We supply grounds-care machines to contractors, councils and hire fleets. Their crews clear road banks, ditches and orchard edges that are too steep to walk behind a mower. They need a tracked, radio-controlled hybrid brush mower: an engine for the cutting, electricity for the travel. One person unloads it from a trailer and works it from a safe distance.

It cuts grass and brush with stems up to 20 mm, six hours a day, with stops of minutes rather than hours. It works in rain, dust and thrown stones. Hire customers hit stumps, so a hit must not end the day. Our workshops use ordinary hand tools and want wear parts from any dealer. Our chargers are 24 V.

A stop control on the machine, or loss of the radio signal, must stop travel, deck movement and engine.

| Need | Target or limit |
|---|---|
| Cutting width | 550 mm |
| Cutting height, set by radio | from 20 mm or lower to 150 mm or higher |
| Speed on the level | at least 3.5 km/h |
| Slope, up, down and across | 30 degrees |
| Ground pressure | at most 12 kPa |
| Length x width x height | at most 1,150 x 1,050 x 600 mm |
| Mass | at most 210 kg |
| Electrical supply | 24 V, 1,400 W |
| Travel with the engine stopped | at least 200 m, level |
| Radio range | at least 150 m |
| Volume | 300 a year |
| Factory cost | at most EUR 4,000 |
| Tooling, whole machine | at most EUR 15,000 |

---

The slope and the length limit decide most of this machine, so I start with them.

At the mass limit, a 30 degree climb takes 210 x 9.81 x 0.5 = 1,030 N before any rolling drag. Ground pressure sets the tracks: with 632 mm on the ground on each side, 12 kPa needs at least 136 mm of width, so I take a stock 150 mm rubber track. Tipping sideways is no danger at rest. The tracks' outer edges are 465 mm from the middle, so the centre of gravity would have to stand 465 / tan 30 = 805 mm up.

**Where the cutter goes**

A deck ahead of the tracks would cut growth before the tracks flatten it. But the track loop alone is 840 mm long, and a 550 mm cutter with guards brings the machine to about 1,400 mm. So the deck hangs between the tracks. The body is 610 mm wide, and a 10 mm gap and a track on each side make 930 mm. The price is a 190 mm strip on each side that is driven over but not cut, so passes must overlap.

The brief wants an engine for the cutting, and the sums agree. Half an hour at 5 kW is 2.5 kWh, over 60 kg of lead batteries at 40 Wh/kg, followed by hours of charging. I use a 224 cc vertical-shaft petrol engine with the cutter straight on its crankshaft. Were the engine fixed in the frame, a belt would have to follow the deck through its whole lift. Instead the engine rides on the deck, and the lift carries its weight.

A belt under the deck turns a 1.5 kW generator. At 75% efficiency overall, 1,400 W takes 1,400 / 0.75 / 335 = 5.6 N m from the engine's 15, which leaves about 9 for cutting during a hard climb. Two 12 Ah lead batteries give 24 V and start the engine. Lithium would be lighter, but the lead pair weighs only 7.2 kg and the cost limit matters more.

**Climbing and turning**

The sprocket's pitch radius is 105 mm, so 1,030 N asks 54 N m of each side at the mass limit, and 45 N m at my design mass of 175 kg. A 600 W, 3,000 rpm motor gives 1.9 N m. Through a 10:1 planetary head and an 11 to 35 tooth chain, 31.8:1 in all, that becomes about 55 N m rated after losses, and 109 at peak. A 12-tooth pinion would give 50, only 2 more than gravity takes at the 187 kg that the pieces add up to. A 400 W motor would give about 36, less than gravity alone. Output speed is 94 rpm, or 3.7 km/h. Turning on the spot with friction of 0.7 takes about 26 N m a side. Spring brakes in the motors have to hold the machine on the slope, which takes at least 48 / 31.8 = 1.5 N m each at 187 kg.

The sprocket sits high at the rear, out of the mud. Its 25 mm shaft runs in two sealed 6205 bearings in a flanged housing. With 1.5 kN of track pull acting 34.5 mm outside the outer bearing's middle, the shaft sees 52 N m and 34 MPa in bending. The peak torque of 109 N m brings that to about 70 MPa combined, and a notch factor of 3 to 210, against about 300 at which C45 yields. Slots in the motor bracket's feet tension the chain. Their bolts sit 2.7 mm higher than a 12-tooth pinion would ask, since the same chain would otherwise use up most of the 4 mm of travel.

Each side has three 130 mm wheels on sealed 6204 bearings. Their axles are held at both ends, by the side wall and by the flange of a folded beam. A cantilever would put the whole moment into a 4 mm wall. The idler slides 30 mm on a tension screw outside and a draw bolt inside, which are turned alternately to keep its axle square.

**Keeping thin walls stiff**

The tracks' centre lines run 85 mm outside walls of 4 mm S235, so wheel loads try to twist them. An 8 mm nose plate carries the idler's moment up to a cross bar. At the rear, the wheel's slot cuts the beam's top, so I weld a web across the beam just ahead of it, at x = 215, and bring a leg of the 8 mm drive plate down behind the wall at the same place. I estimate up to 164 MPa there at the drives' peak, against a yield of 235, still to be tested. Welds tire at far less, so their fatigue life has to be worked out too.

Three hundred machines a year and EUR 15,000 of tooling rule out press dies. Frame, hood, deck and console are laser cut, folded and welded, which asks for straight bends, relief cuts and tabs. The hood has one rolled crown and no double curve. Wheels and sprockets are sand cast in steel: a wheel turned from solid would start as 4.6 kg of bar for about 2 kg of wheel, and a sand pattern is cheap tooling beside a die. Shafts, axles and blade bushes are turned.

**Lifting a deck with an engine on it**

Vertical slides would have to run among mud and stones. I hang the deck on four 150 mm arms on two cross tubes, tied by bars so that both tubes turn alike. The arms swing 69 degrees for 170 mm of lift, and the deck shifts only 26 mm lengthwise. With 100 mm arms it would shift 47. The tubes that carry the arms are 30 mm across with 5 mm walls, because 3 mm walls would leave a 24 mm bore, too wide for a stock 16 x 22 mm bronze bush.

I allow 45 kg for the loaded deck: 45 x 9.81 x 0.15 = 66 N m with the arms level. One 1,500 N actuator on its 75 mm lever gives 112 N m there, and 93 against 55 at the ends of travel, so either of the two can lift alone. Their pins run in slots with 12 mm of float. The actuators therefore only push and cannot fight each other, and the deck can ride up about 20 mm over a hump at the lowest cut.

**Stones and stumps**

A rigid bar would pass a stump's blow straight to the crankshaft. Two 42CrMo4 blades at 45 HRC swing freely on hardened bushes instead, and fly out again after a hit. Each pulls 0.33 kg x 335² x 0.184 m = 6.8 kN, which the bush's spigot takes, not its bolt. Steel skirts close the sides. Front and rear have chain curtains whose lower links hang broadside, 2 mm apart, at blade height.

**Wiring, building and servicing**

Batteries, drivers and controller sit on the bulkhead inside a rear console, with foam under its upper joints and air slots facing the ground. The aerials stand outside because the steel would screen them. Motor leads are clipped to a fixed tube across the frame, and the engine and generator leads hang in loops long enough for the lift. The stop button grounds the ignition and cuts the supply of the main contactor's coil and all relays, whatever the processor does. On signal loss the processor does the same. If it hung, nothing would, so a watchdog relay on the controller board, outside the processor, is held in only by pulses from the running program. When they stop for 0.2 s it drops out, cuts that supply and grounds the ignition.

The frame is welded and coated first. Electrics, wheels and lift cranks follow, then the complete deck comes up from below, and then actuators, motors, chains, sprockets, tracks and hood. Bearings, bronze bushes, belt, chain and fasteners are standard sizes. The console unbolts, slides back on two short pins and then lifts away to free the batteries.

**Check against the brief**

- Cutting width: met, 550 mm.
- Cutting height: met, 10 to 180 mm.
- Speed: met, 3.7 km/h at rated motor speed.
- Slope: not met at rated torque. The drives are rated at 55 N m a side. Gravity takes 48 at 187 kg, and rolling drag of a tenth of the load square to the ground adds about 8. That takes a long 30 degree climb past the motors' rated torque, though well inside their peak, so the motors must grow unless measured drag is lower. The engine's lubrication and the brakes' hold at that tilt also need proof, and tipping lengthwise has to be worked out from the centre of gravity.
- Ground pressure: met, 187 x 9.81 / (2 x 0.632 x 0.15) = 9.7 kPa.
- Size: met, 1,025 x 930 mm, and about 530 mm high over the motor leads.
- Mass: met at 175 kg by design. Adding up the pieces points nearer 187, so the first machine gets weighed.
- Supply: met on ratings, 24 V and 1,500 W, with a 24 V charging socket.
- Engine-off travel: met on paper. With the same drag, 200 m takes 187 x 9.81 x 0.1 x 200 / 3,600 = 10 Wh, or 13 of the batteries' 288 at 80% efficiency. At the 10 A this draws, they still give about half their rating.
- Radio range, stems of 20 mm, stump hits, a six-hour day, rain, dust and stone throw: to be tested. The hand-held transmitter isn't in the model yet and has to be chosen first.
- Stop and signal loss: missed in part. The circuit and its watchdog cut travel, deck movement and ignition, still to be tested, but without a flywheel brake the engine and blades run down freely. The brake's place on the engine, the pull and current of the magnet that holds it off, and the run-down time have to be worked out.
- Hand tools: met once a kit is added. Pressed bearings and bushes would need a press, so a long drift and a 700 mm M10 threaded rod of class 8.8 with sleeves must come with each machine; the model lacks them so far. A hammer and the drift knock the old ones out, and the rod draws new ones in. The tightest, the lift bush, takes about 0.15 x 52 MPa x 3.14 x 22 x 22 = 12 kN, and the rod bears 58 x 580 = 34 kN. Blades are changed from below, so the machine must stand on ramps, and a new belt needs the whole cutter off first.
- Wear parts from any dealer: missed in part. Bearings, bronze bushes, belt and chains are standard, but blades, their bushes and sprockets are our own, and dealers for the 150 x 73 x 27 track have yet to be found. Will the buyer take these as spares from us?
- Volume: not shown. No process here needs more than 300 a year to pay, but the hours to weld and assemble six machines a week have to be worked out.
- Factory cost and tooling: not costed, which must be done before release. Sheet work without dies, sand castings, lead batteries and stock drive parts serve them.

I accept some weak spots, all but the first. There is no clutch or blade brake, so the blades run down freely after a stop. The engine needs a spring-applied flywheel brake, held off only while it is to run by current from behind the main contactor, and a timed run-down. Walls and beams clear the ground by only 70 mm. The wheels are unsprung. Hard climbing takes torque from the cut.

The model that follows doesn't have the flywheel brake. That brake, the watchdog's test and the climbing torque hold up its release, as do the other points left open above.

design.py (build123d, millimetres) builds the pieces and their assembly, and ends with product, the parts list, where each made piece names the folder of its shop programs. Its other words: bodies: what moves as one, the first standing still; joins: how the copies of a body hold; joints: a tree, each at 0 in the pose drawn; stops: copies that meet at the end of a range; loops: pins that close a linkage; couples: gears, screws, belts and cables; rolls: how it runs on the floor; cables: drawn only; order: each copy with the way it comes from, and how far; show: about six seconds of the product at work; along: threaded on before the wire is fixed; yearly: how many are made in a year; spec: the ratings, loads, sizes and flows of such a product; drives: what moves each axis; tools: tool points with their payload. Part 1 of 4:

FILE: design.py
"""Tracked radio-controlled hybrid brush mower, 550 mm cut. The nose points to -x, the left side is -y, the deck is raised."""

from math import acos, asin, atan2, cos, degrees, hypot, pi, radians, sin, sqrt, tan

from build123d import *


SIDES = (-1, 1)  # left, right; the right side mirrors the left


def polar(centre, radius, angle):
    return centre[0] + radius * cos(radians(angle)), centre[1] + radius * sin(radians(angle))


def circle_of(radius, count, first=0):
    return [polar((0, 0), radius, first + 360 * k / count) for k in range(count)]


def corners_of(half_x, half_y):
    return [(i * half_x, j * half_y) for i in SIDES for j in SIDES]


# ---- Frame. Pairs are (x, z); a name that ends in _Y is a distance from the middle plane.
WALL_Y, WALL_T, WALL_BEND = 305, 4, 4
INSIDE_Y = WALL_Y - WALL_T
TOP_Z, NOSE_Z, SILL_Z = 520, 252, 70
BAY_FRONT, BAY_REAR, BAY_RIM = -72, 378, 22
WALL_FRONT, WALL_TOE, WALL_HEEL = -372, -352, 358
LIFT_WINDOW = [(-449, 376, 10), (-380, 396, 200), (-270, 438, 300), (-168, 459, 100), (-133, 459, 14), (-130, 324, 5), (-151, 324, 5),
               (-153, 343, 10), (-188, 337, 8), (-188, 305, 8), (-420, 305, 10), (-449, 314, 8)]
DECK_WINDOW = [(-363, 245, 3), (-358, 218, 20), (-334, 187, 6), (-290, 205, 30), (-276, 245, 4)]
SIGHT_WINDOWS = [[(-86, 324, 2), (-86, 361, 2), (-51, 361, 2), (-51, 324, 2)], [(-36, 318, 2), (-28, 346, 4), (2, 318, 2)]]
CHAIN_WINDOW, CHAIN_WINDOW_SIZE = (290, 455), (74, 54, 12)
RIB_X, RIB_W, RIB_T = 40, 10, 6
PLATE_FOOT = 124  # the wall's inside plates and rib reach down past the beam's top
UPPER_RIB_L, LOWER_RIB_L = 380, 120
BULKHEAD_RIB_Z, BULKHEAD_RIB_L = 464, 570
NOSE_BAR, NOSE_BAR_SIZE, NOSE_BAR_WALL = (-419, 269), 25, 2
CROSS_TUBE, CROSS_TUBE_D, CROSS_TUBE_WALL = (180, 380), 28, 2
LEAD_CLAMP_Y, LEAD_CLAMP_EYE, LEAD_CLAMP_W, LEAD_CLAMP_T = 110, 21.5, 16, 1.2
VENT = 4  # lets the air out of closed tubes in welding and in the oven
PLATE_T = 8
PLATE_Y = INSIDE_Y - PLATE_T
WEB_X, WEB_FOOT, WEB_TIP, WEB_SNIPE, WEB_GAP = 215, 85, 110, 5, 0.5  # the web across each beam, ahead of the rear wheel's slot
LEG_X, LEG_FOOT = (WEB_X - 20, WEB_X + 25), WEB_FOOT - 5  # the drive plate's leg backs the wall behind the web
DRIVE_PLATE = [(52, 458, 6), (52, 494, 6), (368, 494, 6), (368, 175, 20), (350, 145, 20), (350, PLATE_FOOT, 6), (262, PLATE_FOOT, 20), (LEG_X[1], LEG_FOOT, 6),
               (LEG_X[0], LEG_FOOT, 6), (LEG_X[0], 230, 20), (160, 262, 20), (160, 340, 10), (140, 355, 10), (140, 458, 10)]
NOSE_PLATE = [(-436, NOSE_Z, 4), (-436, 299, 4), (-290, 299, 20), (-228, 256, 20), (-228, PLATE_FOOT, 6), (-340, PLATE_FOOT, 6), (WALL_FRONT, 172, 30), (WALL_FRONT, NOSE_Z, 12)]
PLATE_CLIPS = [(70, 476), (130, 476)]
WALL_CLIPS, CLIP_SEATS = [(-165, 323), (-398, 290)], (INSIDE_Y, PLATE_Y)
PAD, PAD_D, PAD_T, PAD_SPIGOT = (-262, 240), 25, 11, 14
BULKHEAD_T, CONSOLE_FLOOR = 4, 254
BULKHEAD_X = BAY_REAR - BULKHEAD_T

# ---- Hood
HOOD_T, HOOD_ROLL, HOOD_LIP, HOOD_LIP_Y = 2, 1100, 14, 292
HOOD_START = (BAY_FRONT, TOP_Z + 1)
HOOD_CROWN = polar(HOOD_START, 222, 187.5)
HOOD_NOSE = polar(HOOD_CROWN, 219, 208)
NOSE_ANGLE = 280
HOOD_CHIN = polar(HOOD_NOSE, 114, NOSE_ANGLE)
NOSE_BEND = 8
RAIL_T, RAIL_W = 5, 29
HOOD_SCREWS = [(-101, 498), (-300, 451), (-426, 401), (-464, 352), (-454, 293)]
LAMP_Y, LAMP_DOWN, LAMP_LENS, LAMP_SCREW = 165, 58, (96, 42), 60
EXHAUST_PORT, EXHAUST_PORT_DOWN = (130, 70, 20), 6  # in the nose, between the lamps

# ---- Console
CONSOLE_T, CONSOLE_REAR, CONSOLE_SHOULDER, CONSOLE_FLANGE = 2, 510, 434, 26
CONSOLE = [(BAY_REAR, TOP_Z), (CONSOLE_SHOULDER, TOP_Z), (CONSOLE_REAR, 454), (CONSOLE_REAR, 303), (CONSOLE_SHOULDER, CONSOLE_FLOOR), (BAY_REAR, CONSOLE_FLOOR)]
CONSOLE_BOLTS = [(s * 225, z) for s in SIDES for z in (TOP_Z - 16, CONSOLE_FLOOR + 16)]  # (y, z)
CONSOLE_PINS, CONSOLE_PIN = [(s * 150, CONSOLE_BOLTS[0][1]) for s in SIDES], (6, 40)  # they carry the unbolted console until it is clear of board and drivers
CONSOLE_PIN_SEAT = CONSOLE_PIN[0] - 0.02  # reamed for a press fit on ISO 2338 m6 pins
GASKET_T, GASKET_GAP, GASKET_HOLE = 2.2, 1.6, 12.4  # foam under the top flange and the panel; washers in its holes set the gap
FLANGE_GASKET, FLANGE_GASKET_AT = (2 * INSIDE_Y, CONSOLE_FLANGE - 2), (0, TOP_Z - CONSOLE_FLANGE / 2 - 1)
FLANGE_SEATS = [(at, GASKET_GAP * (at[1] > CONSOLE_FLOOR + CONSOLE_FLANGE)) for at in CONSOLE_BOLTS]
AIR_SLOT, AIR_SLOTS, DRAIN, DRAINS = (50, 5), range(20, 280, 15), 6, [(405, s * 280) for s in SIDES]
FAN_AT, FAN_SIZE, FAN_BORE, FAN_SCREWS = (-230, 395), (80, 25), 76, corners_of(71.5 / 2, 71.5 / 2)  # 80 mm fan
FAN_SLOT, FAN_SLOTS = 5, range(-32, 33, 8)
HATCH, HATCH_SIZE, HATCH_T, HATCH_RIM = (444, 359), 102, 2, 3
HATCH_SCREWS = corners_of(44, 44)
AERIAL, GUARD, GUARD_SCREW, GUARD_T = (455, 442), (450, 424), 20, 8
PANEL_SIZE, PANEL_R, PANEL_T, PANEL_OPENING, OPENING_R = (330, 64), 5, 2, (280, 42), 6
PANEL_SCREWS = corners_of(154, 22)
ROCKER_AT, PILOT_AT, DISPLAY_AT, PILOT_L = 0, 100, -95, 14
ROCKER_BODY, DISPLAY_BODY, SNAP_PLAY = (19, 12.7), (45, 26), 0.2
BUTTON_HOLE = 22  # IEC 60947-5-1 panel hole
STOP_AT, SOCKET_AT, BUTTONS = (230, 395), (-270, 326), [(y, 335) for y in (190, 230, 270)]  # (y, z) on the rear face

# ---- Electrics on the bulkhead, as (y, z)
BATTERY, BATTERY_Z = (98, 151, 95), 294  # 12 V 12 Ah sealed lead block
TRAY_T, TRAY_LIP, TRAY_PLAY = 2, 10, 0.5
BATTERY_TOP = BATTERY_Z + BATTERY[2]
CLAMP_W, CLAMP_TAB = 110, 22
CLAMP_SCREWS = [(s * 35, BATTERY_TOP + 14) for s in SIDES]
DRIVERS, DRIVER_SCREWS = [(s * 216, 452) for s in SIDES], [(-74, 0), (74, 0)]
BOARD_AT, BOARD_SIZE, BOARD_T, BOARD_HOLES, STANDOFF_L = (0, 453), (150, 78), 1.6, corners_of(70, 34), 12
BOARD_HOLE = 3.2
BOARD_PLUGS = {"supply": (-52, -32), "contactor": (-34, -32), "lift": (-14, -32), "engine": (20, -32), "lamps": (46, -32),
               "left driver": (-50, 33), "panel": (-16, 33), "receiver": (20, 33), "right driver": (50, 33)}
CONTACTOR_AT, FUSE_AT, RECTIFIER_AT, RECEIVER_AT = (-230, 320), (-246, 378), (232, 322), (245, 384)
CONTACTOR_EAR, FUSE_EAR, RECTIFIER_EAR, RECEIVER_EAR = 34, 42, 52, 30
EAR_T = 3
UNIT_SCREWS = [(y + u, z + v) for y, z in DRIVERS for u, v in DRIVER_SCREWS] + [
    (y + s * ear, z) for (y, z), ear in ((CONTACTOR_AT, CONTACTOR_EAR), (FUSE_AT, FUSE_EAR), (RECTIFIER_AT, RECTIFIER_EAR), (RECEIVER_AT, RECEIVER_EAR)) for s in SIDES]
GROMMETS, GROMMET_HOLE = [(-100, 428), (100, 428), (-176, 390), (176, 394), (170, 358)], 25  # both motors, left and right harness, generator
GROMMET_BORE, HARNESS_BORE = 12, 19

# ---- Tracks and wheels
TRACK_Y, TRACK_W, TRACK_LINKS, TREAD_BLOCKS = 390, 150, 27, 32
RAIL_H, RAIL_WIDTH, CARCASS, TREAD = 13, 40, 14, 12  # from the running rail outward
CORE_BAR, TRACK_WINDOW = 16, (30, 17)  # the core bars lie bare in the middle groove, between the windows
WHEEL_D, WHEEL_RIM, WHEEL_RIM_T, WHEEL_WEB, WHEEL_HUB_D, WHEEL_HUB_L = 130, 36, 9, 10, 64, 44
AXLE_Z = WHEEL_D / 2 + RAIL_H + CARCASS + TREAD
IDLER_X, MIDDLE_X, REAR_X = -308, 0, 324
WHEELS_X = (IDLER_X, MIDDLE_X, REAR_X)
WHEEL_BEARING, SHAFT_BEARING = (20, 47, 14), (25, 52, 15)  # ISO 15: 6204 and 6205
SEAT_PRESS, AXLE_D = 0.02, WHEEL_BEARING[0] - 0.02  # N7 seats for the outer rings, g6 for the wheels' inner rings
BEAM_Y, BEAM_TOP, BEAM_SLOT = 440, 137, 46
BEAM_INSIDE_Y = BEAM_Y - WALL_T
AXLE_SHOULDER, AXLE_TAP, AXLE_PLAY = 28, 24, 0.4  # a 6204 wants a shoulder of 25.6 at least
SEAT_DEPTH = WHEEL_BEARING[2] + 0.1  # the spacer, not the hub, sets the distance between the bearings
AXLE_STEP = TRACK_Y - WHEEL_HUB_L / 2 - WALL_Y
AXLE_L = BEAM_INSIDE_Y - WALL_Y - 0.3
OUTER_SPACER_L = BEAM_INSIDE_Y - TRACK_Y - WHEEL_HUB_L / 2
IDLER_TRAVEL, SLOT_PLAY = (-10, 20), 0.5
LUG_OUT, COLLAR_D, COLLAR_L = 13, 25, 7.5
TENSION_Y = (WALL_Y + LUG_OUT, BEAM_Y + LUG_OUT)  # the inner one, a draw bolt with its head ahead of the wall
IDLER_AXLE_ENDS = (INSIDE_Y - 1, TENSION_Y[1] + 11)
LUG_X, LUG_T, LUG_W = -243, 6, 28
TENSION_ROD_L, LONG_NUT_L, DRAW_BOLT_L = 110, 30, 80

# ---- Final drive
SPROCKET, SPROCKET_TEETH, SPROCKET_ROOT, SPROCKET_TIP, SPROCKET_T = (280, 275), 9, 87, 102, 14
SPROCKET_WEB, SPROCKET_RING, SPROCKET_HUB_D, SPROCKET_HUB_L = 10, 77, 50, 30
SPROCKET_HUB = [(SPROCKET_HUB_D - 2, SPROCKET_T / 2 - SPROCKET_HUB_L), (SPROCKET_HUB_D, -SPROCKET_WEB / 2 - 3), (SPROCKET_HUB_D + 6, -SPROCKET_WEB / 2),
                (SPROCKET_HUB_D, SPROCKET_WEB / 2), (SPROCKET_HUB_D - 6, SPROCKET_T / 2)]  # (diameter, z)
SPROCKET_EYES, SPROCKET_EYE_AT, SPROCKET_EYE = (-68, 0, 68), 51, (38, 26)
SPROCKET_Y, SHAFT_ANGLE = TRACK_Y + SPROCKET_T / 2, 90  # the keys are on top
HOUSING_L, HOUSING_D, HOUSING_FLANGE, HOUSING_FLANGE_T, HOUSING_PILOT = 58, 66, 100, 12, 60
HOUSING_BOLTS = circle_of(41, 4, 45)
SHAFT_D, SHAFT_COLLAR, KEY = 25, 32, (8, 7, 25)  # DIN 6885 A key
KEY_SEAT, KEYWAY_TO = 4, SHAFT_D / 2 + 3.3
CHAIN_PITCH, CHAIN_LINKS, ROLLER_D, TOOTH_W = 12.7, 52, 8.5, 7.2  # ISO 606 08B-1
PINION_TEETH, CHAINWHEEL_TEETH = 11, 35
CHAINWHEEL_Y, CHAINWHEEL_L = 270, 28
SHAFT_ENDS = (CHAINWHEEL_Y + 1, SPROCKET_Y - 1)
SHAFT_KEYS = (CHAINWHEEL_Y + 15, SPROCKET_Y - 15.5)
CAP_D, CAP_T, CAP_SINK, END_TAP = 34, 6, 18, 18
CHAIN_CENTRES, CHAIN_ANGLE = 177.5, 99
MOTOR = polar(SPROCKET, CHAIN_CENTRES, CHAIN_ANGLE)
MOTOR_Y, MOTOR_L, MOTOR_D, MOTOR_PILOT = 250, 175, 138, 50
MOTOR_GLAND, GLAND_ANGLE = (74, -125), 22  # radius and end of the lead's gland
MOTOR_BOLTS = circle_of(40, 4, 45)
BRACKET_T, BRACKET_BEND, BRACKET_H, BRACKET_WEB, BRACKET_FEET = 5, 6, 88, 61, 106
BRACKET_BOLTS = corners_of(91, 26)

# ---- Lift
FRONT_PIVOT, REAR_PIVOT = (-367, 279), (183, 279)
PIVOTS = (FRONT_PIVOT, REAR_PIVOT)
CUT_LOW, CUT_HIGH, ARM_L = 10, 180, 150
ARM_ANGLE = degrees(asin((CUT_HIGH - CUT_LOW) / 2 / ARM_L))
LEVER_ANGLE, LEVER_L, TIE_L = 90 + ARM_ANGLE, 75, 48
ARM_Y, ARM_T, BOSS_R, BOSS_RISE = 206, 8, 22, 3  # the boss stands off centre, 5 clear of the raised deck
LIFT_AXLE_D, LIFT_TUBE_D, LIFT_TUBE_WALL, LIFT_TUBE_SEAT = 16, 30, 5, 22  # for stock bushes, as are the link eyes
LIFT_BUSH_L, LIFT_BUSH_FLANGE, LIFT_SEAT_L = 22, 3, 28
LIFT_TUBE_Y = PLATE_Y - LIFT_BUSH_FLANGE - 0.8
LINK_T, LINK_PIN, LINK_SEAT, LINK_FLANGE, LINK_PLAY = 6, 12, 18, 3, 0.7
SLEEVE_L, SLEEVE_HEAD = LINK_T + LINK_FLANGE + 2 * LINK_PLAY, 1.6
HANGER_Y, TIE_Y = ARM_Y + ARM_T + LINK_PLAY + LINK_FLANGE, ARM_Y - LINK_PLAY - LINK_FLANGE
ARM_ENDS = [polar(p, ARM_L, ARM_ANGLE) for p in PIVOTS]
TIE_ENDS = [polar(p, TIE_L, LEVER_ANGLE) for p in PIVOTS]
ACTUATOR_Y, EYE_W, EYE_PIN, LEVER_T, FORK = 262, 20, 10, 6, 21
ROD_EYE = polar(FRONT_PIVOT, LEVER_L, LEVER_ANGLE)
POST, POST_D = (-108, ROD_EYE[1]), 30
ACTUATOR_L = POST[0] - ROD_EYE[0]
LOW_EYE = polar(FRONT_PIVOT, LEVER_L, LEVER_ANGLE - 2 * ARM_ANGLE)
STROKE, FULL_STROKE = LOW_EYE[0] - ROD_EYE[0], 90  # the limit switches are set on the machine, inside the full stroke
FLOAT = 12  # lost motion in the levers' slots
CLEVIS_GRIP, CLEVIS_HEAD, CLEVIS_HEAD_T, STUD_L = FORK + 2 * LEVER_T + 0.4, 34, 6, 13
POST_PIN = EYE_W + 0.4
POST_PLATE, POST_PLATE_T = (40, 150), 6
POST_Y = INSIDE_Y - POST_PLATE_T
POST_L = POST_Y - ACTUATOR_Y - POST_PIN / 2
WASHER_D, WASHER_STEP, WASHER_T, PIVOT_HOLE = 30, 23, 4, 8.5
HANGER_FOOT, HANGER_TAB, TAB_PLAY = (-46, 16), (-25, -5), 0.25  # x from the eye

# ---- Deck
DECK_Z, DECK_T, DECK_SKIRT, DECK_LIP = 255, 3, 80, 49
DECK_Y, DECK_TAIL_Y, DECK_FRONT, DECK_REAR, DECK_EAR = 288, 245, -356, 356, -370
DECK_WAIST = (120, 163)
WING_Y = 240
CURTAIN_Z, CURTAIN_PITCH, CURTAIN_WIRE, CURTAIN_LINK = -(DECK_SKIRT + DECK_T) / 2, 19, 5, 18.5  # DIN 766 chain, 5 mm
CURTAIN_IN = 3.6  # from the lip to the middle of the rod
CURTAINS = [(DECK_FRONT + DECK_T + CURTAIN_IN, 29), (DECK_REAR - DECK_T - CURTAIN_IN, 25)]  # x of the rod, strands
STRANDS = [(x, (k - (n - 1) / 2) * CURTAIN_PITCH) for x, n in CURTAINS for k in range(n)]
CURTAIN_LUGS = [k * CURTAIN_PITCH for k in (-8.5, -3.5, 3.5, 8.5)]  # y, between the strands
CURTAIN_ENDS_Y = (DECK_Y, WING_Y + DECK_T / 2)
CRANK_X, BELT_CENTRES = -25, 298.4  # XPZ 850
GENERATOR_X, GENERATOR_EAR, GENERATOR_SLIDE = CRANK_X + BELT_CENTRES, 92, (-15, 10)  # forward to lay the belt on, back to take it up
SEAT_D, SEAT_T, ENGINE_PILOT = 250, 6, 60
ENGINE_Z = DECK_Z + SEAT_T
ENGINE_BOLTS = circle_of(203 / 2, 3, 60)  # SAE J609 bolt circle
CRANK_D, CRANK_L, CRANK_SHOULDER = 25, 50, 12
PULLEY_L, CRANK_PULLEY, GENERATOR_PULLEY, GENERATOR_SHAFT, GENERATOR_KEY = 18, 90, 71, 17, 5  # ISO 4183 SPZ, datum diameters
GENERATOR_KEYWAY_TO, VEE_DEPTH = GENERATOR_SHAFT / 2 + 2.3, 9
VEE_ANGLES, SMALL_PULLEY = (34, 38), 80  # ISO 4183 SPZ grooves, up to and over this datum diameter
PULLEY_RECESS = CAP_T + 0.5  # the generator's end cap lies sunk in its pulley, inside the guard
PULLEY_Z = ENGINE_Z - CRANK_SHOULDER - PULLEY_L
GENERATOR_END = PULLEY_Z + PULLEY_RECESS - DECK_Z + 0.7
BELT_GUARD_X, BELT_GUARD_Y, BELT_GUARD_H, BELT_GUARD_T, BELT_GUARD_FOOT = (-85, 328), 55, 26, 2, 22
GUARD_BOLTS = [(x, s * (BELT_GUARD_Y + 13)) for x in (-62, 310) for s in SIDES]
HUB_L, HUB_D, HUB_FLANGE, HUB_FLANGE_T, HUB_BOLT = 26, 45, 75, 10, 28
CARRIER_T, CARRIER_END, CARRIER_Z = 8, 32, PULLEY_Z - HUB_L
CUT_D, BLADE_PIVOT, BLADE_W, BLADE_T, BLADE_CRANK, BLADE_BEVEL = 550, 120, 60, 4, (42, 72), 25
BLADE_ROOT, BLADE_EYE, BLADE_PLAY = 28, 22.25, 0.3
BUSH_JOURNAL, BUSH_SEAT, BUSH_BORE, BUSH_FLANGE, BUSH_FLANGE_T = 22, 14, 10.2, 32, 5
CARRIER_FOOT = CARRIER_Z - CARRIER_T
BLADE_Z = CARRIER_FOOT - BLADE_PLAY
BLADE_DROP = BLADE_Z - BLADE_T - CUT_HIGH
BLADE_L = sqrt((CUT_D / 2) ** 2 - (BLADE_W / 2) ** 2) - BLADE_PIVOT
BLADE_EDGE_FROM, BLADE_LAND = 86, 0.4
OUTLET, OUTLET_ANGLE, OUTLET_D, OUTLET_L = (-217, 100, 60), 22, 23.6, 40  # the muffler's stub, from the crankshaft on the mounting face
PIPE_D, PIPE_WALL, PIPE_ENDS, PIPE_SCREW, OUTLET_BOSS = 28, 2, (15, 105), 28, 5  # along the stub; the depth of its tapped boss
COVER_SCREWS = circle_of(101, 4, -22)

TAP_DRILL = {3: 2.5, 4: 3.3, 5: 4.2, 6: 5, 8: 6.8, 10: 8.5, 12: 10.2}
CLEAR = {3: 3.4, 4: 4.5, 5: 5.5, 6: 6.6, 8: 9, 10: 11, 12: 13}
CLINCH = {4: (5.4, 7.9, 2), 6: (8.7, 11, 4)}  # self-clinching nuts: hole, body across, body high
PITCH = {3: 0.5, 4: 0.7, 5: 0.8, 6: 1, 8: 1.25, 10: 1.5, 12: 1.75}


# ---- Sketch helpers


def turn_at(a, b, c):
    """How far the way a, b, c turns left at b, in radians."""
    return (atan2(c[1] - b[1], c[0] - b[0]) - atan2(b[1] - a[1], b[0] - a[0]) + pi) % (2 * pi) - pi


def outline(corners):
    """A face through corners (u, v) or (u, v, radius)."""
    marks = []
    for a, b, c in zip([corners[-1], *corners], corners, [*corners[1:], corners[0]]):
        here = Vector(b[0], b[1])
        radius = b[2] if len(b) > 2 else 0
        back, on, half = (Vector(a[0], a[1]) - here).normalized(), (Vector(c[0], c[1]) - here).normalized(), abs(turn_at(a, b, c)) / 2
        reach = radius * tan(half)
        marks.append([here + back * reach, here + (back + on).normalized() * radius * (1 / cos(half) - 1), here + on * reach] if radius else [here])
    edges = []
    for mark, following in zip(marks, [*marks[1:], marks[0]]):
        edges += [Edge.make_three_point_arc(*mark)] if len(mark) > 1 else []
        edges += [Edge.make_line(mark[-1], following[0])] if (mark[-1] - following[0]).length > 1e-6 else []
    face = Face(Wire(edges))
    return face if face.normal_at().Z > 0 else -face


def beside(line, gap):
    """The corners of a line that runs gap to the left of the given one."""
    turns = [0, *(turn_at(*three) for three in zip(line, line[1:], line[2:])), 0]
    heads = [atan2(b[1] - a[1], b[0] - a[0]) for a, b in zip([line[0], *line], [line[1], *line[1:]])]
    return [polar(p, gap / cos(turn / 2), degrees(head + turn / 2) + 90) for p, head, turn in zip(line, heads, turns)]


def bent(line, thickness, radius):
    """The section of a bent sheet. line is one face; the metal lies to its left (right, if thickness is negative). A corner may name its own inner radius."""
    near, far = [], []
    for k, (p, q) in enumerate(zip(line, beside(line, thickness))):
        inner = p[2] if len(p) > 2 else radius
        radii = (inner + abs(thickness), inner)[::1 if turn_at(*line[k - 1:k + 2]) * thickness > 0 else -1] if 0 < k < len(line) - 1 else (0, 0)
        near.append((p[0], p[1], radii[0]))
        far.append((*q, radii[1]))
    return outline(near + far[::-1])


def half_section(corners, edge=0.5):
    """The half section of a turned piece from corners (diameter, z), running anticlockwise. Outer corners are chamfered by edge, or by a third value."""
    flat = [(c[0] / 2, c[1]) for c in corners]
    points = []
    for a, b, c, given in zip([flat[-1], *flat], flat, [*flat[1:], flat[0]], corners):
        size = given[2] if len(given) > 2 else edge if b[0] and turn_at(a, b, c) > 1.4 else 0
        points += [polar(b, size, degrees(atan2(p[1] - b[1], p[0] - b[0]))) for p in (a, c)] if size else [b]
    return Plane.XZ * outline(points)


def ring(outer, inner, start, end, edge=0.3):
    return half_section([(inner, start), (outer, start), (outer, end), (inner, end)], edge)


def tapped(size, depth, face, way):
    """Corners of a blind tapped hole in an end face, from its point to its mouth; way is the direction in which it is drilled."""
    core, bottom = TAP_DRILL[size], face + way * (depth + 3 * PITCH[size])
    return [(0, bottom + way * 0.3 * core), (core, bottom), (core, face + way * depth, 0), (size, face + way * depth), (size, face)]


def runs(wheels):
    """For wheels (u, v, radius), listed anticlockwise: the direction from each wheel's centre in which the band round them leaves it."""
    return [degrees(atan2(b[1] - a[1], b[0] - a[0]) - acos((a[2] - b[2]) / hypot(b[0] - a[0], b[1] - a[1]))) for a, b in zip(wheels, [*wheels[1:], wheels[0]])]


def band(wheels, grow=0):
    """The face inside a taut band round the wheels, grow further out."""
    leaves, edges = runs(wheels), []
    for k, wheel in enumerate(wheels):
        after, wrap = wheels[(k + 1) % len(wheels)], (leaves[k] - leaves[k - 1]) % 360
        edges.append(Edge.make_three_point_arc(*(polar(wheel, wheel[2] + grow, leaves[k - 1] + wrap * f) for f in (0, 0.5, 1))))
        edges.append(Edge.make_line(polar(wheel, wheel[2] + grow, leaves[k]), polar(after, after[2] + grow, leaves[k])))
    return Face(Wire(edges))


def stations(wheels, count, start, line=0):
    """count places (u, v, outward angle) on the band, evenly spaced on a pitch line that lies line further out; the first is at angle start on the first wheel."""
    leaves, legs = runs(wheels), []
    for k, wheel in enumerate(wheels):
        after = wheels[(k + 1) % len(wheels)]
        legs.append((radians((leaves[k] - leaves[k - 1]) % 360) * (wheel[2] + line), wheel, leaves[k - 1], True))
        legs.append((sqrt(hypot(after[0] - wheel[0], after[1] - wheel[1]) ** 2 - (after[2] - wheel[2]) ** 2), wheel, leaves[k], False))
    whole, places = sum(leg[0] for leg in legs), []
    for n in range(count):
        run = (radians((start - leaves[-1]) % 360) * (wheels[0][2] + line) + whole * n / count) % whole
        for length, wheel, angle, curved in legs:
            if run <= length:
                angle += degrees(run / (wheel[2] + line)) * curved
                places.append((*polar(polar(wheel, wheel[2], angle), run * (not curved), angle + 90), angle))
                break
            run -= length
    return places


def chain_radius(teeth):
    """The chain's pitch is laid off along the arc, not the chord"""
    return CHAIN_PITCH * teeth / (2 * pi)


TRACK_WHEELS = [(*SPROCKET, SPROCKET_ROOT), (IDLER_X, AXLE_Z, WHEEL_D / 2), (REAR_X, AXLE_Z, WHEEL_D / 2)]
CORD = (band(TRACK_WHEELS).outer_wire().length / (2 * pi) - SPROCKET_ROOT * TRACK_LINKS / SPROCKET_TEETH) / (TRACK_LINKS / SPROCKET_TEETH - 1)  # the pitch line, out from the rail
CHAIN_WHEELS = [(*SPROCKET, chain_radius(CHAINWHEEL_TEETH)), (*MOTOR, chain_radius(PINION_TEETH))]
CHAINWHEEL_ANGLE = SHAFT_ANGLE + 180
ROLLERS = stations(CHAIN_WHEELS, CHAIN_LINKS, CHAINWHEEL_ANGLE)
PINION_ANGLE = ROLLERS[CHAIN_LINKS // 2][2]
HOOD_LINE = [HOOD_START, (*HOOD_CROWN, HOOD_ROLL), (*HOOD_NOSE, NOSE_BEND), HOOD_CHIN]
SLOPE = Vector(CONSOLE[2][0] - CONSOLE[1][0], 0, CONSOLE[2][1] - CONSOLE[1][1])
PANEL_PLANE = Plane(Vector(CONSOLE[1][0], 0, CONSOLE[1][1]) + SLOPE / 2, x_dir=(0, 1, 0), z_dir=(-SLOPE.Z, 0, SLOPE.X))
PANEL_SEAT = PANEL_PLANE.offset(GASKET_GAP)
CHIN = Vector(CONSOLE[3][0] - CONSOLE[4][0], 0, CONSOLE[3][1] - CONSOLE[4][1])
AIR_PLANE = Plane(Vector(CONSOLE[4][0], 0, CONSOLE[4][1]) + CHIN / 2, x_dir=CHIN, z_dir=(CHIN.Z, 0, -CHIN.X))
REAR_PLANE = Plane.YZ.offset(CONSOLE_REAR)
LAMP = polar(HOOD_NOSE, LAMP_DOWN, NOSE_ANGLE)
NOSE_PLANE = Plane((LAMP[0], 0, LAMP[1]), x_dir=(0, -1, 0), z_dir=(sin(radians(NOSE_ANGLE)), 0, -cos(radians(NOSE_ANGLE))))  # inner face of the nose
OUTLET_PLANE = Plane(OUTLET, x_dir=(0, 0, 1), z_dir=(*polar((0, 0), -1, OUTLET_ANGLE), 0))  # z points out of the muffler, at the port in the nose


# ---- Frame: one MIG-welded piece, powder coated after welding


def idler_slot(width):
    with BuildSketch() as slot:
        with Locations((IDLER_X + sum(IDLER_TRAVEL) / 2, AXLE_Z)):
            SlotCenterToCenter(IDLER_TRAVEL[1] - IDLER_TRAVEL[0] - SLOT_PLAY, width + SLOT_PLAY)
    return slot.sketch


def side_wall(side):
    """The outer face is y = 0."""
    fold = TOP_Z - WALL_T - WALL_BEND
    relief = polar(HOOD_START, 5, 187.5)
    chin = polar(HOOD_NOSE, (NOSE_Z - HOOD_NOSE[1]) / sin(radians(NOSE_ANGLE)), NOSE_ANGLE)
    with BuildPart() as wall:
        with BuildSketch(Plane.XZ):
            add(outline([(BAY_REAR, fold), (BAY_FRONT, fold), (BAY_FRONT, fold - 4), (relief[0], fold - 4), relief, *HOOD_LINE[1:3], (*chin, 25),
                         (WALL_FRONT, NOSE_Z, 12), (WALL_FRONT, 172, 30), (WALL_TOE, 140, 30), (WALL_TOE, SILL_Z, 10),
                         (WALL_HEEL, SILL_Z, 30), (WALL_HEEL, 140, 30), (BAY_REAR, 170, 30)]))
            for window in (LIFT_WINDOW, DECK_WINDOW, *SIGHT_WINDOWS):
                add(outline(window), mode=Mode.SUBTRACT)
            with Locations(CHAIN_WINDOW):
                RectangleRounded(*CHAIN_WINDOW_SIZE, mode=Mode.SUBTRACT)
            add(idler_slot(AXLE_SHOULDER), mode=Mode.SUBTRACT)
            for places, size in (([(x, AXLE_Z) for x in WHEELS_X[1:]], AXLE_SHOULDER + AXLE_PLAY), (PIVOTS, LIFT_AXLE_D + AXLE_PLAY),
                                 ([*HOOD_SCREWS, *WALL_CLIPS, PAD], CLEAR[5]), ([SPROCKET], HOUSING_PILOT + 0.4)):
                with Locations(*places):
                    Circle(size / 2, mode=Mode.SUBTRACT)
            with Locations(SPROCKET), Locations(*HOUSING_BOLTS):
                Circle(CLEAR[8] / 2, mode=Mode.SUBTRACT)
        extrude(amount=-WALL_T)
        rim = bent([(0, fold), (0, TOP_Z), (BAY_RIM, TOP_Z)], -WALL_T, WALL_BEND)
        extrude(Plane.YZ.offset(BAY_FRONT) * rim, amount=BAY_REAR - BAY_FRONT)
        if side > 0:
            mirror(about=Plane.XZ, mode=Mode.REPLACE)
    return wall.part


def make_left_wall():
    return side_wall(-1)


def make_right_wall():
    return side_wall(1)


def track_beam(side):
    """An angle whose top is welded to the wall at y = 0; the wheels rise through its slots."""
    width, fold, middle = BEAM_Y - WALL_Y, WALL_T + WALL_BEND, WALL_Y - TRACK_Y
    front, rear, nose, tail = IDLER_X, REAR_X + 12, IDLER_X - 44, REAR_X + 30
    with BuildPart() as beam:
        with BuildSketch(Plane.XY.offset(BEAM_TOP)):
            add(outline([(front, 0), (front, fold - width), (rear, fold - width), (rear, middle), (WALL_HEEL - 4, middle), (WALL_HEEL - 4, 0)]))
            with Locations((front, middle)):
                SlotOverall(222, BEAM_SLOT, mode=Mode.SUBTRACT)
            with Locations((MIDDLE_X, middle)):
                SlotOverall(144, BEAM_SLOT, mode=Mode.SUBTRACT)
            with Locations((REAR_X, middle)):
                SlotOverall(194, BEAM_SLOT, mode=Mode.SUBTRACT)
        extrude(amount=-WALL_T)
        knee = bent([(fold - width, BEAM_TOP), (-width, BEAM_TOP), (-width, BEAM_TOP - fold)], WALL_T, WALL_BEND)
        extrude(Plane.YZ.offset(front) * knee, amount=rear - front)
        with BuildSketch(Plane.XZ.offset(width)):
            add(outline([(rear, BEAM_TOP - fold), (front, BEAM_TOP - fold), (front, BEAM_TOP - fold - 2), (front - 20, BEAM_TOP - fold - 3, 30), (nose - 4, AXLE_Z - 6, 12),
                         (front - 16, SILL_Z, 36), (tail, SILL_Z, 30), (tail, AXLE_Z + 14, 18), (rear, BEAM_TOP - fold - 3)]))
            add(idler_slot(WHEEL_BEARING[0]), mode=Mode.SUBTRACT)
            with Locations(*[(x, AXLE_Z) for x in WHEELS_X[1:]]):
                Circle(12.5 / 2, mode=Mode.SUBTRACT)
        extrude(amount=-WALL_T)
        if side > 0:
            mirror(about=Plane.XZ, mode=Mode.REPLACE)
    return beam.part


def make_left_beam():
    return track_beam(-1)


def make_right_beam():
    return track_beam(1)


def make_beam_web():
    """Fillet welded on both faces to the wall at x = 0, and to the beam's top and flange; y is the height. It carries the flange under the rear wheel's load and the track's pull; its snipes clear the beam's seam and bend."""
    width, top = BEAM_INSIDE_Y - WALL_Y - WEB_GAP, BEAM_TOP - WALL_T
    with BuildPart() as web:
        with BuildSketch():
            add(outline([(0, WEB_FOOT), (width, WEB_TIP), (width, top - WEB_SNIPE), (width - WEB_SNIPE, top), (WEB_SNIPE, top), (0, top - WEB_SNIPE)]))
        extrude(amount=WALL_T / 2, both=True)
    return web.part


def make_tension_lug():
    """Its foot is on y = 0, the screw's hole above it."""
    with BuildPart() as lug:
        with BuildSketch():
            add(outline([(-LUG_W / 2 - 6, 0), (LUG_W / 2 + 6, 0), (LUG_W / 2 - 3, LUG_OUT + 11, 9), (3 - LUG_W / 2, LUG_OUT + 11, 9)]))
            with Locations((0, LUG_OUT)):
                Circle(10.5 / 2, mode=Mode.SUBTRACT)
        extrude(amount=LUG_T)
    return lug.part


def make_drive_plate():
    """Doubles the wall under the bearing housing, the motor bracket and the rear lift axle; its leg takes the rear wheel's moment from the beam's web and carries it up to the bulkhead."""
    with BuildPart() as plate:
        with BuildSketch():
            add(outline(DRIVE_PLATE))
            with Locations(CHAIN_WINDOW):
                RectangleRounded(*CHAIN_WINDOW_SIZE, mode=Mode.SUBTRACT)
            with Locations(MOTOR):
                Circle(17, mode=Mode.SUBTRACT)  # room for the pinion's nut as the motor slides
            with Locations(REAR_PIVOT):
                Circle(LIFT_AXLE_D / 2 + 0.5, mode=Mode.SUBTRACT)
            with Locations(SPROCKET):
                Circle(HOUSING_PILOT / 2 + 1, mode=Mode.SUBTRACT)
                with Locations(*HOUSING_BOLTS):
                    Circle(CLEAR[8] / 2, mode=Mode.SUBTRACT)
        extrude(amount=PLATE_T / 2, both=True)
        with Locations(MOTOR), Locations(*BRACKET_BOLTS):
            Hole(8 / 2)
        with Locations(*PLATE_CLIPS):
            Hole(5 / 2)
    return plate.part


def make_nose_plate():
    """Doubles the wall round the deck window, welded along all its edges: carries the idler's moment up to the nose bar."""
    with BuildPart() as plate:
        with BuildSketch():
            add(outline(NOSE_PLATE))
            add(outline(DECK_WINDOW), mode=Mode.SUBTRACT)
            for at, size in ((FRONT_PIVOT, LIFT_AXLE_D + 1), (PAD, PAD_SPIGOT + 1), (WALL_CLIPS[1], CLEAR[6])):
                with Locations(at):
                    Circle(size / 2, mode=Mode.SUBTRACT)
        extrude(amount=PLATE_T / 2, both=True)
    return plate.part


def make_bulkhead():
    """Sketched as (y, z); the face that carries the electrics is z = 0."""
    notch_y, notch_z = WALL_Y - BAY_RIM - 0.5, TOP_Z - WALL_T - WALL_BEND - 0.5
    half = [(INSIDE_Y, CONSOLE_FLOOR), (INSIDE_Y, notch_z), (notch_y, notch_z), (notch_y, TOP_Z)]
    with BuildPart() as plate:
        with BuildSketch():
            add(outline(half + [(-y, z) for y, z in half[::-1]]))
        extrude(amount=-BULKHEAD_T)
        for places, size in ((CONSOLE_BOLTS, CLEAR[6]), (CONSOLE_PINS, CONSOLE_PIN_SEAT), (GROMMETS, GROMMET_HOLE), (CLAMP_SCREWS + UNIT_SCREWS, 4)):
            with Locations(*places):
                Hole(size / 2)
        with Locations(BOARD_AT), Locations(*BOARD_HOLES):
            Hole(4.2 / 2)
    return plate.part


def make_nose_bar():
    with BuildPart() as bar:
        with BuildSketch():
            RectangleRounded(NOSE_BAR_SIZE, NOSE_BAR_SIZE, 2 * NOSE_BAR_WALL)
            RectangleRounded(NOSE_BAR_SIZE - 2 * NOSE_BAR_WALL, NOSE_BAR_SIZE - 2 * NOSE_BAR_WALL, NOSE_BAR_WALL, mode=Mode.SUBTRACT)
        extrude(amount=PLATE_Y, both=True)
        with Locations(Plane.XZ):
            Hole(VENT / 2, NOSE_BAR_SIZE)
    return bar.part


def make_cross_tube():
    with BuildPart() as tube:
        revolve(ring(CROSS_TUBE_D, CROSS_TUBE_D - 2 * CROSS_TUBE_WALL, -PLATE_Y, PLATE_Y, 0), Axis.Z)
        with Locations(Plane.XZ):
            Hole(VENT / 2, CROSS_TUBE_D)
    return tube.part


def rib(length):
    with BuildPart() as bar:
        with BuildSketch():
            Rectangle(RIB_W, RIB_T)
        extrude(amount=length)
    return bar.part


def make_upper_rib():
    return rib(UPPER_RIB_L)


def make_lower_rib():
    return rib(LOWER_RIB_L)


def make_bulkhead_rib():
    return rib(BULKHEAD_RIB_L)


def stud_end(start):
    """Corners of an M8 end with its thread relief, from a shoulder at start."""
    return [(6.2, start), (6.2, start + 2), (8, start + 2, 0), (8, start + STUD_L, 1), (0, start + STUD_L)]


def make_post_plate():
    """Welded all round behind the actuator's post, where the wall is only a strip between two windows."""
    with BuildPart() as plate:
        with BuildSketch():
            RectangleRounded(*POST_PLATE, 6)
        extrude(amount=POST_PLATE_T)
    return plate.part


def make_actuator_post():
    end = POST_L + POST_PIN
    with BuildPart() as post:
        revolve(half_section([(0, 0), (POST_D, 0, 0), (POST_D, POST_L), (EYE_PIN - 0.1, POST_L), (EYE_PIN - 0.1, end, 0), *stud_end(end)]), Axis.Z)
    return post.part


def make_battery_tray():
    """Its open edge is welded to the bulkhead at x = 0; the batteries stand on z = 0."""
    deep, half, fold = BATTERY[0] + 2 * TRAY_PLAY + TRAY_T, BATTERY[1] + TRAY_PLAY + TRAY_T, 2 * TRAY_T
    with BuildPart() as tray:
        ends = bent([(-half, TRAY_LIP), (-half, 0), (half, 0), (half, TRAY_LIP)], -TRAY_T, TRAY_T)
        extrude(Plane.YZ * ends, amount=deep - fold - 2)
        back = bent([(deep - fold - 2, 0), (deep, 0), (deep, TRAY_LIP)], -TRAY_T, TRAY_T)
        extrude(Plane.XZ * back, amount=half - fold - 2, both=True)
    return tray.part


def make_battery_clamp():
    """Screwed to the bulkhead at x = 0; lies on the batteries at z = 0."""
    with BuildPart() as clamp:
        deep = BATTERY[0] + 2 * TRAY_PLAY + TRAY_T
        extrude(Plane.XZ * bent([(0, CLAMP_TAB), (0, 0), (deep, 0), (deep, -14)], TRAY_T, TRAY_T), amount=CLAMP_W / 2, both=True)
        with BuildSketch(Plane.YZ):
            with Locations(*[(y, z - BATTERY_TOP) for y, z in CLAMP_SCREWS]):
                SlotOverall(CLEAR[4] + 4, CLEAR[4], rotation=90)  # batteries differ by 2 in height
        extrude(amount=TRAY_T, mode=Mode.SUBTRACT)
    return clamp.part


# ---- Hood and console


def make_hood():
    lip_x = BAY_FRONT - HOOD_T
    fold = polar(HOOD_START, HOOD_T, 187.5)
    with BuildPart() as hood:
        extrude(Plane.XZ * bent([(lip_x, TOP_Z - HOOD_LIP), fold, *HOOD_LINE[1:]], -HOOD_T, HOOD_T), amount=WALL_Y, both=True)
        with Locations(Plane(Vector(fold[0], 0, fold[1]), x_dir=(cos(radians(7.5)), 0, sin(radians(7.5))), z_dir=(-sin(radians(7.5)), 0, cos(radians(7.5))))):
            with Locations(*[(-4, s * (HOOD_LIP_Y + 10), 0) for s in SIDES]):
                Box(20, 20, 60, align=(Align.MIN, Align.CENTER, Align.CENTER), mode=Mode.SUBTRACT)
        with BuildSketch(NOSE_PLANE):
            with Locations(*[(s * LAMP_Y, 0) for s in SIDES]):
                SlotOverall(LAMP_LENS[0] + 1, LAMP_LENS[1] + 1)
                with Locations((-LAMP_SCREW, 0), (LAMP_SCREW, 0)):
                    Circle(CLEAR[4] / 2)
            with Locations((0, -EXHAUST_PORT_DOWN)):
                RectangleRounded(*EXHAUST_PORT)
        extrude(amount=HOOD_T, mode=Mode.SUBTRACT)
    return hood.part


def make_hood_rail():
    """Welded under the hood, inside the wall; takes the hood's screws."""
    line = [polar(HOOD_START, 14, 187.5), HOOD_CROWN, HOOD_NOSE, polar(HOOD_CHIN, -2, NOSE_ANGLE)]
    start, crown, nose, chin = beside(line, RAIL_W)
    with BuildPart() as rail:
        extrude(outline([line[0], *HOOD_LINE[1:3], line[3], (*chin, 6), (*nose, 6), (*crown, HOOD_ROLL - 100), (*start, 4)]), amount=RAIL_T / 2, both=True)
        with Locations(*HOOD_SCREWS):
            Hole(5 / 2)
    return rail.part


def make_console_shell():
    top = BAY_REAR + GASKET_GAP
    line = [(top, TOP_Z - CONSOLE_FLANGE), (top, TOP_Z), *CONSOLE[1:], (BAY_REAR, CONSOLE_FLOOR + CONSOLE_FLANGE)]
    with BuildPart() as shell:
        extrude(Plane.XZ * bent(line, -CONSOLE_T, CONSOLE_T), amount=WALL_Y - CONSOLE_T, both=True)
        with Locations(Plane.YZ.offset(top)), Locations(*CONSOLE_BOLTS):
            Cylinder(CLINCH[6][0] / 2, 3 * CONSOLE_T, mode=Mode.SUBTRACT)
        with Locations(Plane.YZ.offset(top)), Locations(*CONSOLE_PINS):
            Cylinder(CLEAR[6] / 2, 3 * CONSOLE_T, mode=Mode.SUBTRACT)
        with Locations(REAR_PLANE), Locations(STOP_AT, *BUTTONS, SOCKET_AT):
            Hole(BUTTON_HOLE / 2 + 0.15, 2 * CONSOLE_T)
        with BuildSketch(REAR_PLANE):
            with Locations(FAN_AT):
                for z in FAN_SLOTS:
                    with Locations((0, z)):
                        SlotOverall(round(sqrt(FAN_BORE ** 2 - 4 * z ** 2)), FAN_SLOT)
                with Locations(*FAN_SCREWS):
                    Circle(CLEAR[4] / 2)
        extrude(amount=-CONSOLE_T, mode=Mode.SUBTRACT)
        with Locations(Plane.XY.offset(CONSOLE_FLOOR)), Locations(*DRAINS):
            Hole(DRAIN / 2, 2 * CONSOLE_T)
        with BuildSketch(PANEL_PLANE):
            RectangleRounded(*PANEL_OPENING, OPENING_R)
            with Locations(*PANEL_SCREWS):
                Circle(CLINCH[4][0] / 2)
        extrude(amount=-CONSOLE_T, mode=Mode.SUBTRACT)
        with BuildSketch(AIR_PLANE):
            with Locations(*[(0, y) for y in AIR_SLOTS]):
                SlotOverall(*AIR_SLOT)  # they face the ground, on the fan's side of the console; the fan draws air in through them
        extrude(amount=-CONSOLE_T, mode=Mode.SUBTRACT)
    return shell.part


def make_console_gasket():
    """Sketched as (y, z), at its free thickness."""
    with BuildPart() as gasket:
        with BuildSketch():
            with Locations(FLANGE_GASKET_AT):
                Rectangle(*FLANGE_GASKET)
        extrude(amount=GASKET_T)
        with Locations(*[at for at, gap in FLANGE_SEATS if gap]):
            Hole(GASKET_HOLE / 2)
        with Locations(*CONSOLE_PINS):
            Hole(CONSOLE_PIN[0] / 2)
    return gasket.part


def make_panel_gasket():
    with BuildPart() as gasket:
        with BuildSketch():
            RectangleRounded(*PANEL_SIZE, PANEL_R)
            RectangleRounded(*PANEL_OPENING, OPENING_R, mode=Mode.SUBTRACT)
        extrude(amount=GASKET_T)
        with Locations(*PANEL_SCREWS):
            Hole(GASKET_HOLE / 2)
    return gasket.part


def make_console_cheek():
    with BuildPart() as cheek:
        with BuildSketch():
            add(outline([(*corner, 2 * CONSOLE_T) for corner in CONSOLE]))
            with Locations(HATCH):
                RectangleRounded(HATCH_SIZE - 26, HATCH_SIZE - 26, 8, mode=Mode.SUBTRACT)
        extrude(amount=CONSOLE_T / 2, both=True)
        with Locations(HATCH), Locations(*HATCH_SCREWS):
            Hole(CLINCH[4][0] / 2)
        with Locations(AERIAL):
            Hole(10.5 / 2)
        with Locations(GUARD), Locations((-GUARD_SCREW, 0), (GUARD_SCREW, 0)):
            Hole(CLEAR[3] / 2)
    return cheek.part


def make_hatch():
    with BuildPart() as hatch:
        with BuildSketch():
            RectangleRounded(HATCH_SIZE, HATCH_SIZE, 5)
        extrude(amount=HATCH_T)
        with Locations(*HATCH_SCREWS):
            Hole(CLEAR[4] / 2)
    return hatch.part


def make_hatch_frame():
    with BuildPart() as frame:
        with BuildSketch():
            RectangleRounded(HATCH_SIZE, HATCH_SIZE, 5)
            RectangleRounded(HATCH_SIZE - 20, HATCH_SIZE - 20, 8, mode=Mode.SUBTRACT)
        extrude(amount=HATCH_RIM)
        with Locations(*HATCH_SCREWS):
            Hole(CLEAR[4] / 2)
    return frame.part


def make_aerial_guard():
    with BuildPart() as guard:
        with BuildSketch():
            RectangleRounded(2 * GUARD_SCREW + 14, 14, 2)
            with Locations((0, 7)):
                RectangleRounded(26, 16, 2, mode=Mode.SUBTRACT)
        extrude(amount=GUARD_T + 1)
        with Locations((-GUARD_SCREW, 0), (GUARD_SCREW, 0)):
            Cylinder(2.3 / 2, GUARD_T, align=(Align.CENTER, Align.CENTER, Align.MIN), mode=Mode.SUBTRACT)
    return guard.part


def make_control_panel():
    with BuildPart() as panel:
        with BuildSketch():
            RectangleRounded(*PANEL_SIZE, PANEL_R)
            for at, (wide, high) in ((ROCKER_AT, ROCKER_BODY), (DISPLAY_AT, DISPLAY_BODY)):
                with Locations((at, 0)):
                    Rectangle(wide + SNAP_PLAY, high + SNAP_PLAY, mode=Mode.SUBTRACT)
        extrude(amount=PANEL_T)
        with Locations((PILOT_AT, 0)):
            Hole(8.3 / 2)
        with Locations(*PANEL_SCREWS):
            Hole(CLEAR[4] / 2)
    return panel.part


def make_controller_board():
    with BuildPart() as board:
        with BuildSketch():
            Rectangle(*BOARD_SIZE)
        extrude(amount=BOARD_T)
        with Locations(*BOARD_HOLES):
            Hole(BOARD_HOLE / 2)
    return board.part


# ---- Wheels


def make_wheel():
    """Sand cast; the tread, the hub's ends and both bearing seats are turned."""
    seat, width = WHEEL_BEARING[1] - SEAT_PRESS, SEAT_DEPTH
    hub, rim, web, under = WHEEL_HUB_L / 2, WHEEL_RIM / 2, WHEEL_WEB / 2, WHEEL_D - 2 * WHEEL_RIM_T
    half = [(41, hub - width, 0), (seat, hub - width), (seat, hub), (WHEEL_HUB_D - 2, hub, 0), (WHEEL_HUB_D, web + 4), (WHEEL_HUB_D + 8, web),
            (under - 9, web), (under - 1, web + 4), (under + 1, rim, 0), (WHEEL_D, rim, 1.5)]
    with BuildPart() as wheel:
        revolve(half_section([(c[0], -c[1], *c[2:]) for c in half] + half[::-1]), Axis.Z)
    return wheel.part


def make_wheel_axle():
    """z = 0 is the wall's outer face. It goes in through the wall and stays in that hole as its pilot; the bolt draws it to the beam's flange, so the welded gap may vary."""
    start = IDLER_AXLE_ENDS[0] - WALL_Y
    with BuildPart() as axle:
        revolve(half_section([(0, start), (AXLE_SHOULDER, start), (AXLE_SHOULDER, AXLE_STEP), (AXLE_D, AXLE_STEP), (AXLE_D, AXLE_L), *tapped(12, AXLE_TAP, AXLE_L, -1)[::-1]]), Axis.Z)
    return axle.part


def make_idler_axle():
    """z = 0 is the wall's outer face. Both ends slide in slots; draw bolt and tension screw run in its cross holes, and are turned in turn, half a turn at a time."""
    start, end = (y - WALL_Y for y in IDLER_AXLE_ENDS)
    with BuildPart() as axle:
        revolve(half_section([(0, start), (AXLE_SHOULDER, start), (AXLE_SHOULDER, AXLE_STEP), (AXLE_D, AXLE_STEP), (AXLE_D, end, 1), (0, end)]), Axis.Z)
        with Locations(Plane.YZ), Locations(*[(0, y - WALL_Y) for y in TENSION_Y]):
            Hole(10 / 2, AXLE_SHOULDER)
    return axle.part


def spacer(outer, inner, length, edge=0.3):
    with BuildPart() as tube:
        revolve(ring(outer, inner, 0, length, edge), Axis.Z)
    return tube.part


def make_bearing_spacer():
    return spacer(AXLE_SHOULDER, WHEEL_BEARING[0] + 0.2, WHEEL_HUB_L - 2 * WHEEL_BEARING[2])


def make_outer_spacer():
    return spacer(AXLE_SHOULDER, WHEEL_BEARING[0] + 0.2, OUTER_SPACER_L)


def make_idler_collar():
    """Between the beam and the outer tension screw: takes side loads that push the idler inward."""
    return spacer(COLLAR_D, WHEEL_BEARING[0] + 0.2, COLLAR_L)

# ---- Final drive


def keyway(width, reach):
    with BuildSketch() as slot:
        Rectangle(reach, width, align=(Align.MIN, Align.CENTER))
    return slot.sketch


def sprocket_plan():
    """Teeth and windows; +x is up in the product."""
    step = 360 / SPROCKET_TEETH
    with BuildSketch() as plan:
        Circle(SPROCKET_ROOT)
        with PolarLocations(0, SPROCKET_TEETH, step / 2):
            add(outline([(SPROCKET_ROOT - 6, -13), (SPROCKET_TIP + 3.5, 0, 4), (SPROCKET_ROOT - 6, 13)]))
        for angle in SPROCKET_EYES:
            with Locations(polar((0, 0), SPROCKET_EYE_AT, angle)):
                SlotOverall(*SPROCKET_EYE, rotation=angle + 90, mode=Mode.SUBTRACT)
        SlotArc(Edge.make_three_point_arc((-31, -38), (-41, 0), (-31, 38)), 16, mode=Mode.SUBTRACT)
    return plan.sketch


def sprocket_dish(way):
    face, web = way * SPROCKET_T / 2, way * SPROCKET_WEB / 2
    return half_section([(0, web), (2 * SPROCKET_RING - 4, web), (2 * SPROCKET_RING, face), (0, face)], 0)


def make_sprocket():
    """Sand cast; bore, hub ends and keyway are machined. z = 0 is the middle of the teeth."""
    face, foot = SPROCKET_HUB[-1][1], SPROCKET_HUB[0][1]
    with BuildPart() as sprocket:
        extrude(sprocket_plan(), amount=face, both=True)
        Hole(SPROCKET_HUB_D / 2 - 5)
        for way in SIDES:
            revolve(sprocket_dish(way), Axis.Z, mode=Mode.SUBTRACT)
        revolve(half_section([(SHAFT_D, foot, 0.5), *SPROCKET_HUB, (SHAFT_D, face, 0.5)], 0), Axis.Z)
        extrude(keyway(KEY[0], KEYWAY_TO), amount=SPROCKET_HUB_L, both=True, mode=Mode.SUBTRACT)
    return sprocket.part


def make_bearing_housing():
    """z = 0 bears on the wall's outer face."""
    seat, width = SHAFT_BEARING[1] - SEAT_PRESS, SHAFT_BEARING[2]
    with BuildPart() as housing:
        revolve(half_section([(seat, -WALL_T), (HOUSING_PILOT, -WALL_T), (HOUSING_PILOT, 0), (HOUSING_FLANGE, 0), (HOUSING_FLANGE, HOUSING_FLANGE_T), (HOUSING_D, HOUSING_FLANGE_T),
                              (HOUSING_D, HOUSING_L), (seat, HOUSING_L), (seat, HOUSING_L - width), (46, HOUSING_L - width, 0), (46, width - WALL_T, 0), (seat, width - WALL_T)]), Axis.Z)
        with Locations(*HOUSING_BOLTS):
            Hole(8 / 2)
    return housing.part


def make_sprocket_shaft():
    """z = 0 is the wall's outer face."""
    start, end = (y - WALL_Y for y in SHAFT_ENDS)
    collar = SPROCKET_Y - SPROCKET_HUB_L - WALL_Y
    with BuildPart() as shaft:
        revolve(half_section([*tapped(8, END_TAP, start, 1), (SHAFT_D, start), (SHAFT_D, HOUSING_L), (SHAFT_COLLAR, HOUSING_L), (SHAFT_COLLAR, collar), (SHAFT_D, collar),
                              (SHAFT_D, end), *tapped(8, END_TAP, end, -1)[::-1]]), Axis.Z)
        with BuildSketch(Plane.YZ.offset(SHAFT_D / 2)):
            with Locations(*[(0, y - WALL_Y) for y in SHAFT_KEYS]):
                SlotOverall(KEY[2], KEY[0], rotation=90)
        extrude(amount=-KEY_SEAT, mode=Mode.SUBTRACT)
    return shaft.part


def make_shaft_spacer():
    return spacer(SHAFT_COLLAR, SHAFT_D + 0.2, HOUSING_L + WALL_T - 2 * SHAFT_BEARING[2])


def make_thrust_ring():
    return spacer(SHAFT_COLLAR, SHAFT_D + 0.2, INSIDE_Y - CHAINWHEEL_Y - CHAINWHEEL_L, edge=0)


def make_end_cap():
    with BuildPart() as cap:
        revolve(half_section([(CLEAR[8], 0), (CAP_D, 0), (CAP_D, CAP_T, 1.5), (CAP_SINK, CAP_T), (CLEAR[8], CAP_T - (CAP_SINK - CLEAR[8]) / 2)], 0), Axis.Z)
    return cap.part


def make_motor_bracket():
    """The gearhead bears on z = 0; the feet are slotted to tension the chain."""
    foot = PLATE_Y - MOTOR_Y - BRACKET_T
    half = [(BRACKET_WEB, 0), (BRACKET_WEB, foot), (BRACKET_FEET, foot)]
    with BuildPart() as bracket:
        extrude(Plane.XZ * bent([(-x, z) for x, z in half[::-1]] + half, BRACKET_T, BRACKET_BEND), amount=BRACKET_H / 2, both=True)
        Hole(MOTOR_PILOT / 2 + 0.2)
        with Locations(*MOTOR_BOLTS):
            Hole(CLEAR[8] / 2)
        with BuildSketch(Plane.XY.offset(foot)):
            with Locations(*BRACKET_BOLTS):
                SlotOverall(CLEAR[8] + 8, CLEAR[8], rotation=90)
        extrude(amount=BRACKET_T, mode=Mode.SUBTRACT)
    return bracket.part


# ---- Lift


def make_lift_axle():
    """Pushed in through both walls, which carry it; a washer at each end keeps it there."""
    size = LIFT_AXLE_D - 0.05
    with BuildPart() as axle:
        revolve(half_section([*tapped(8, END_TAP, -WALL_Y, 1), (size, -WALL_Y), (size, WALL_Y), *tapped(8, END_TAP, WALL_Y, -1)[::-1]]), Axis.Z)
    return axle.part


def make_lift_tube():
    """Arms and levers are welded on in a jig that pins their eyes; the bush seats are reamed after welding."""
    with BuildPart() as tube:
        revolve(ring(LIFT_TUBE_D, LIFT_TUBE_D - 2 * LIFT_TUBE_WALL, -LIFT_TUBE_Y, LIFT_TUBE_Y, 0), Axis.Z)
        with Locations(*[(0, 0, s * LIFT_TUBE_Y) for s in SIDES]):
            Cylinder(LIFT_TUBE_SEAT / 2, 2 * LIFT_SEAT_L, mode=Mode.SUBTRACT)
    return tube.part


def flanged_bush(bore, outer, length, flange, flange_t):
    """The flange stands on z = 0, the body goes down."""
    with BuildPart() as bush:
        revolve(half_section([(bore, -length), (outer, -length), (outer, 0), (flange, 0), (flange, flange_t), (bore, flange_t)], 0.3), Axis.Z)
    return bush.part


def make_lift_bush():
    return flanged_bush(LIFT_AXLE_D, LIFT_TUBE_SEAT + 0.05, LIFT_BUSH_L, 28, LIFT_BUSH_FLANGE)


def make_link_bush():
    return flanged_bush(LINK_PIN, LINK_SEAT + 0.05, LINK_T - 1, 24, LINK_FLANGE)


def make_link_sleeve():
    return flanged_bush(8.2, LINK_PIN - 0.1, SLEEVE_L, 24, SLEEVE_HEAD)


def make_lift_arm():
    """A bell crank: the long arm carries the deck, the short one the tie bar."""
    with BuildPart() as arm:
        with BuildSketch():
            add(band([(*polar((0, 0), BOSS_RISE, 90 - ARM_ANGLE), BOSS_R), (ARM_L, 0, 15), (0, TIE_L, 14)]))
            Circle(LIFT_TUBE_D / 2 + 0.2, mode=Mode.SUBTRACT)
        extrude(amount=ARM_T / 2, both=True)
        with Locations((ARM_L, 0), (0, TIE_L)):
            Hole(8 / 2)
    return arm.part


def make_lift_lever():
    """Two of them fork each actuator's rod. The deck's weight keeps the pin at the front of the slot: the actuators only push, so neither can work against the other, and the deck rides up over a hump."""
    with BuildPart() as lever:
        with BuildSketch():
            add(band([(0, 0, BOSS_R), (0, LEVER_L, 34)]))
            Circle(LIFT_TUBE_D / 2 + 0.2, mode=Mode.SUBTRACT)
            with Locations((FLOAT / 2, LEVER_L)):
                SlotCenterToCenter(FLOAT, EYE_PIN + 0.3, mode=Mode.SUBTRACT)
        extrude(amount=LEVER_T / 2, both=True)
    return lever.part


def make_tie_bar():
    length = REAR_PIVOT[0] - FRONT_PIVOT[0]
    with BuildPart() as bar:
        with BuildSketch():
            with Locations((length / 2, 0)):
                Rectangle(length, 18)
            with Locations((0, 0), (length, 0)):
                Circle(14)
        extrude(amount=LINK_T / 2, both=True)
        with Locations((0, 0), (length, 0)):
            Hole(LINK_SEAT / 2)
    return bar.part
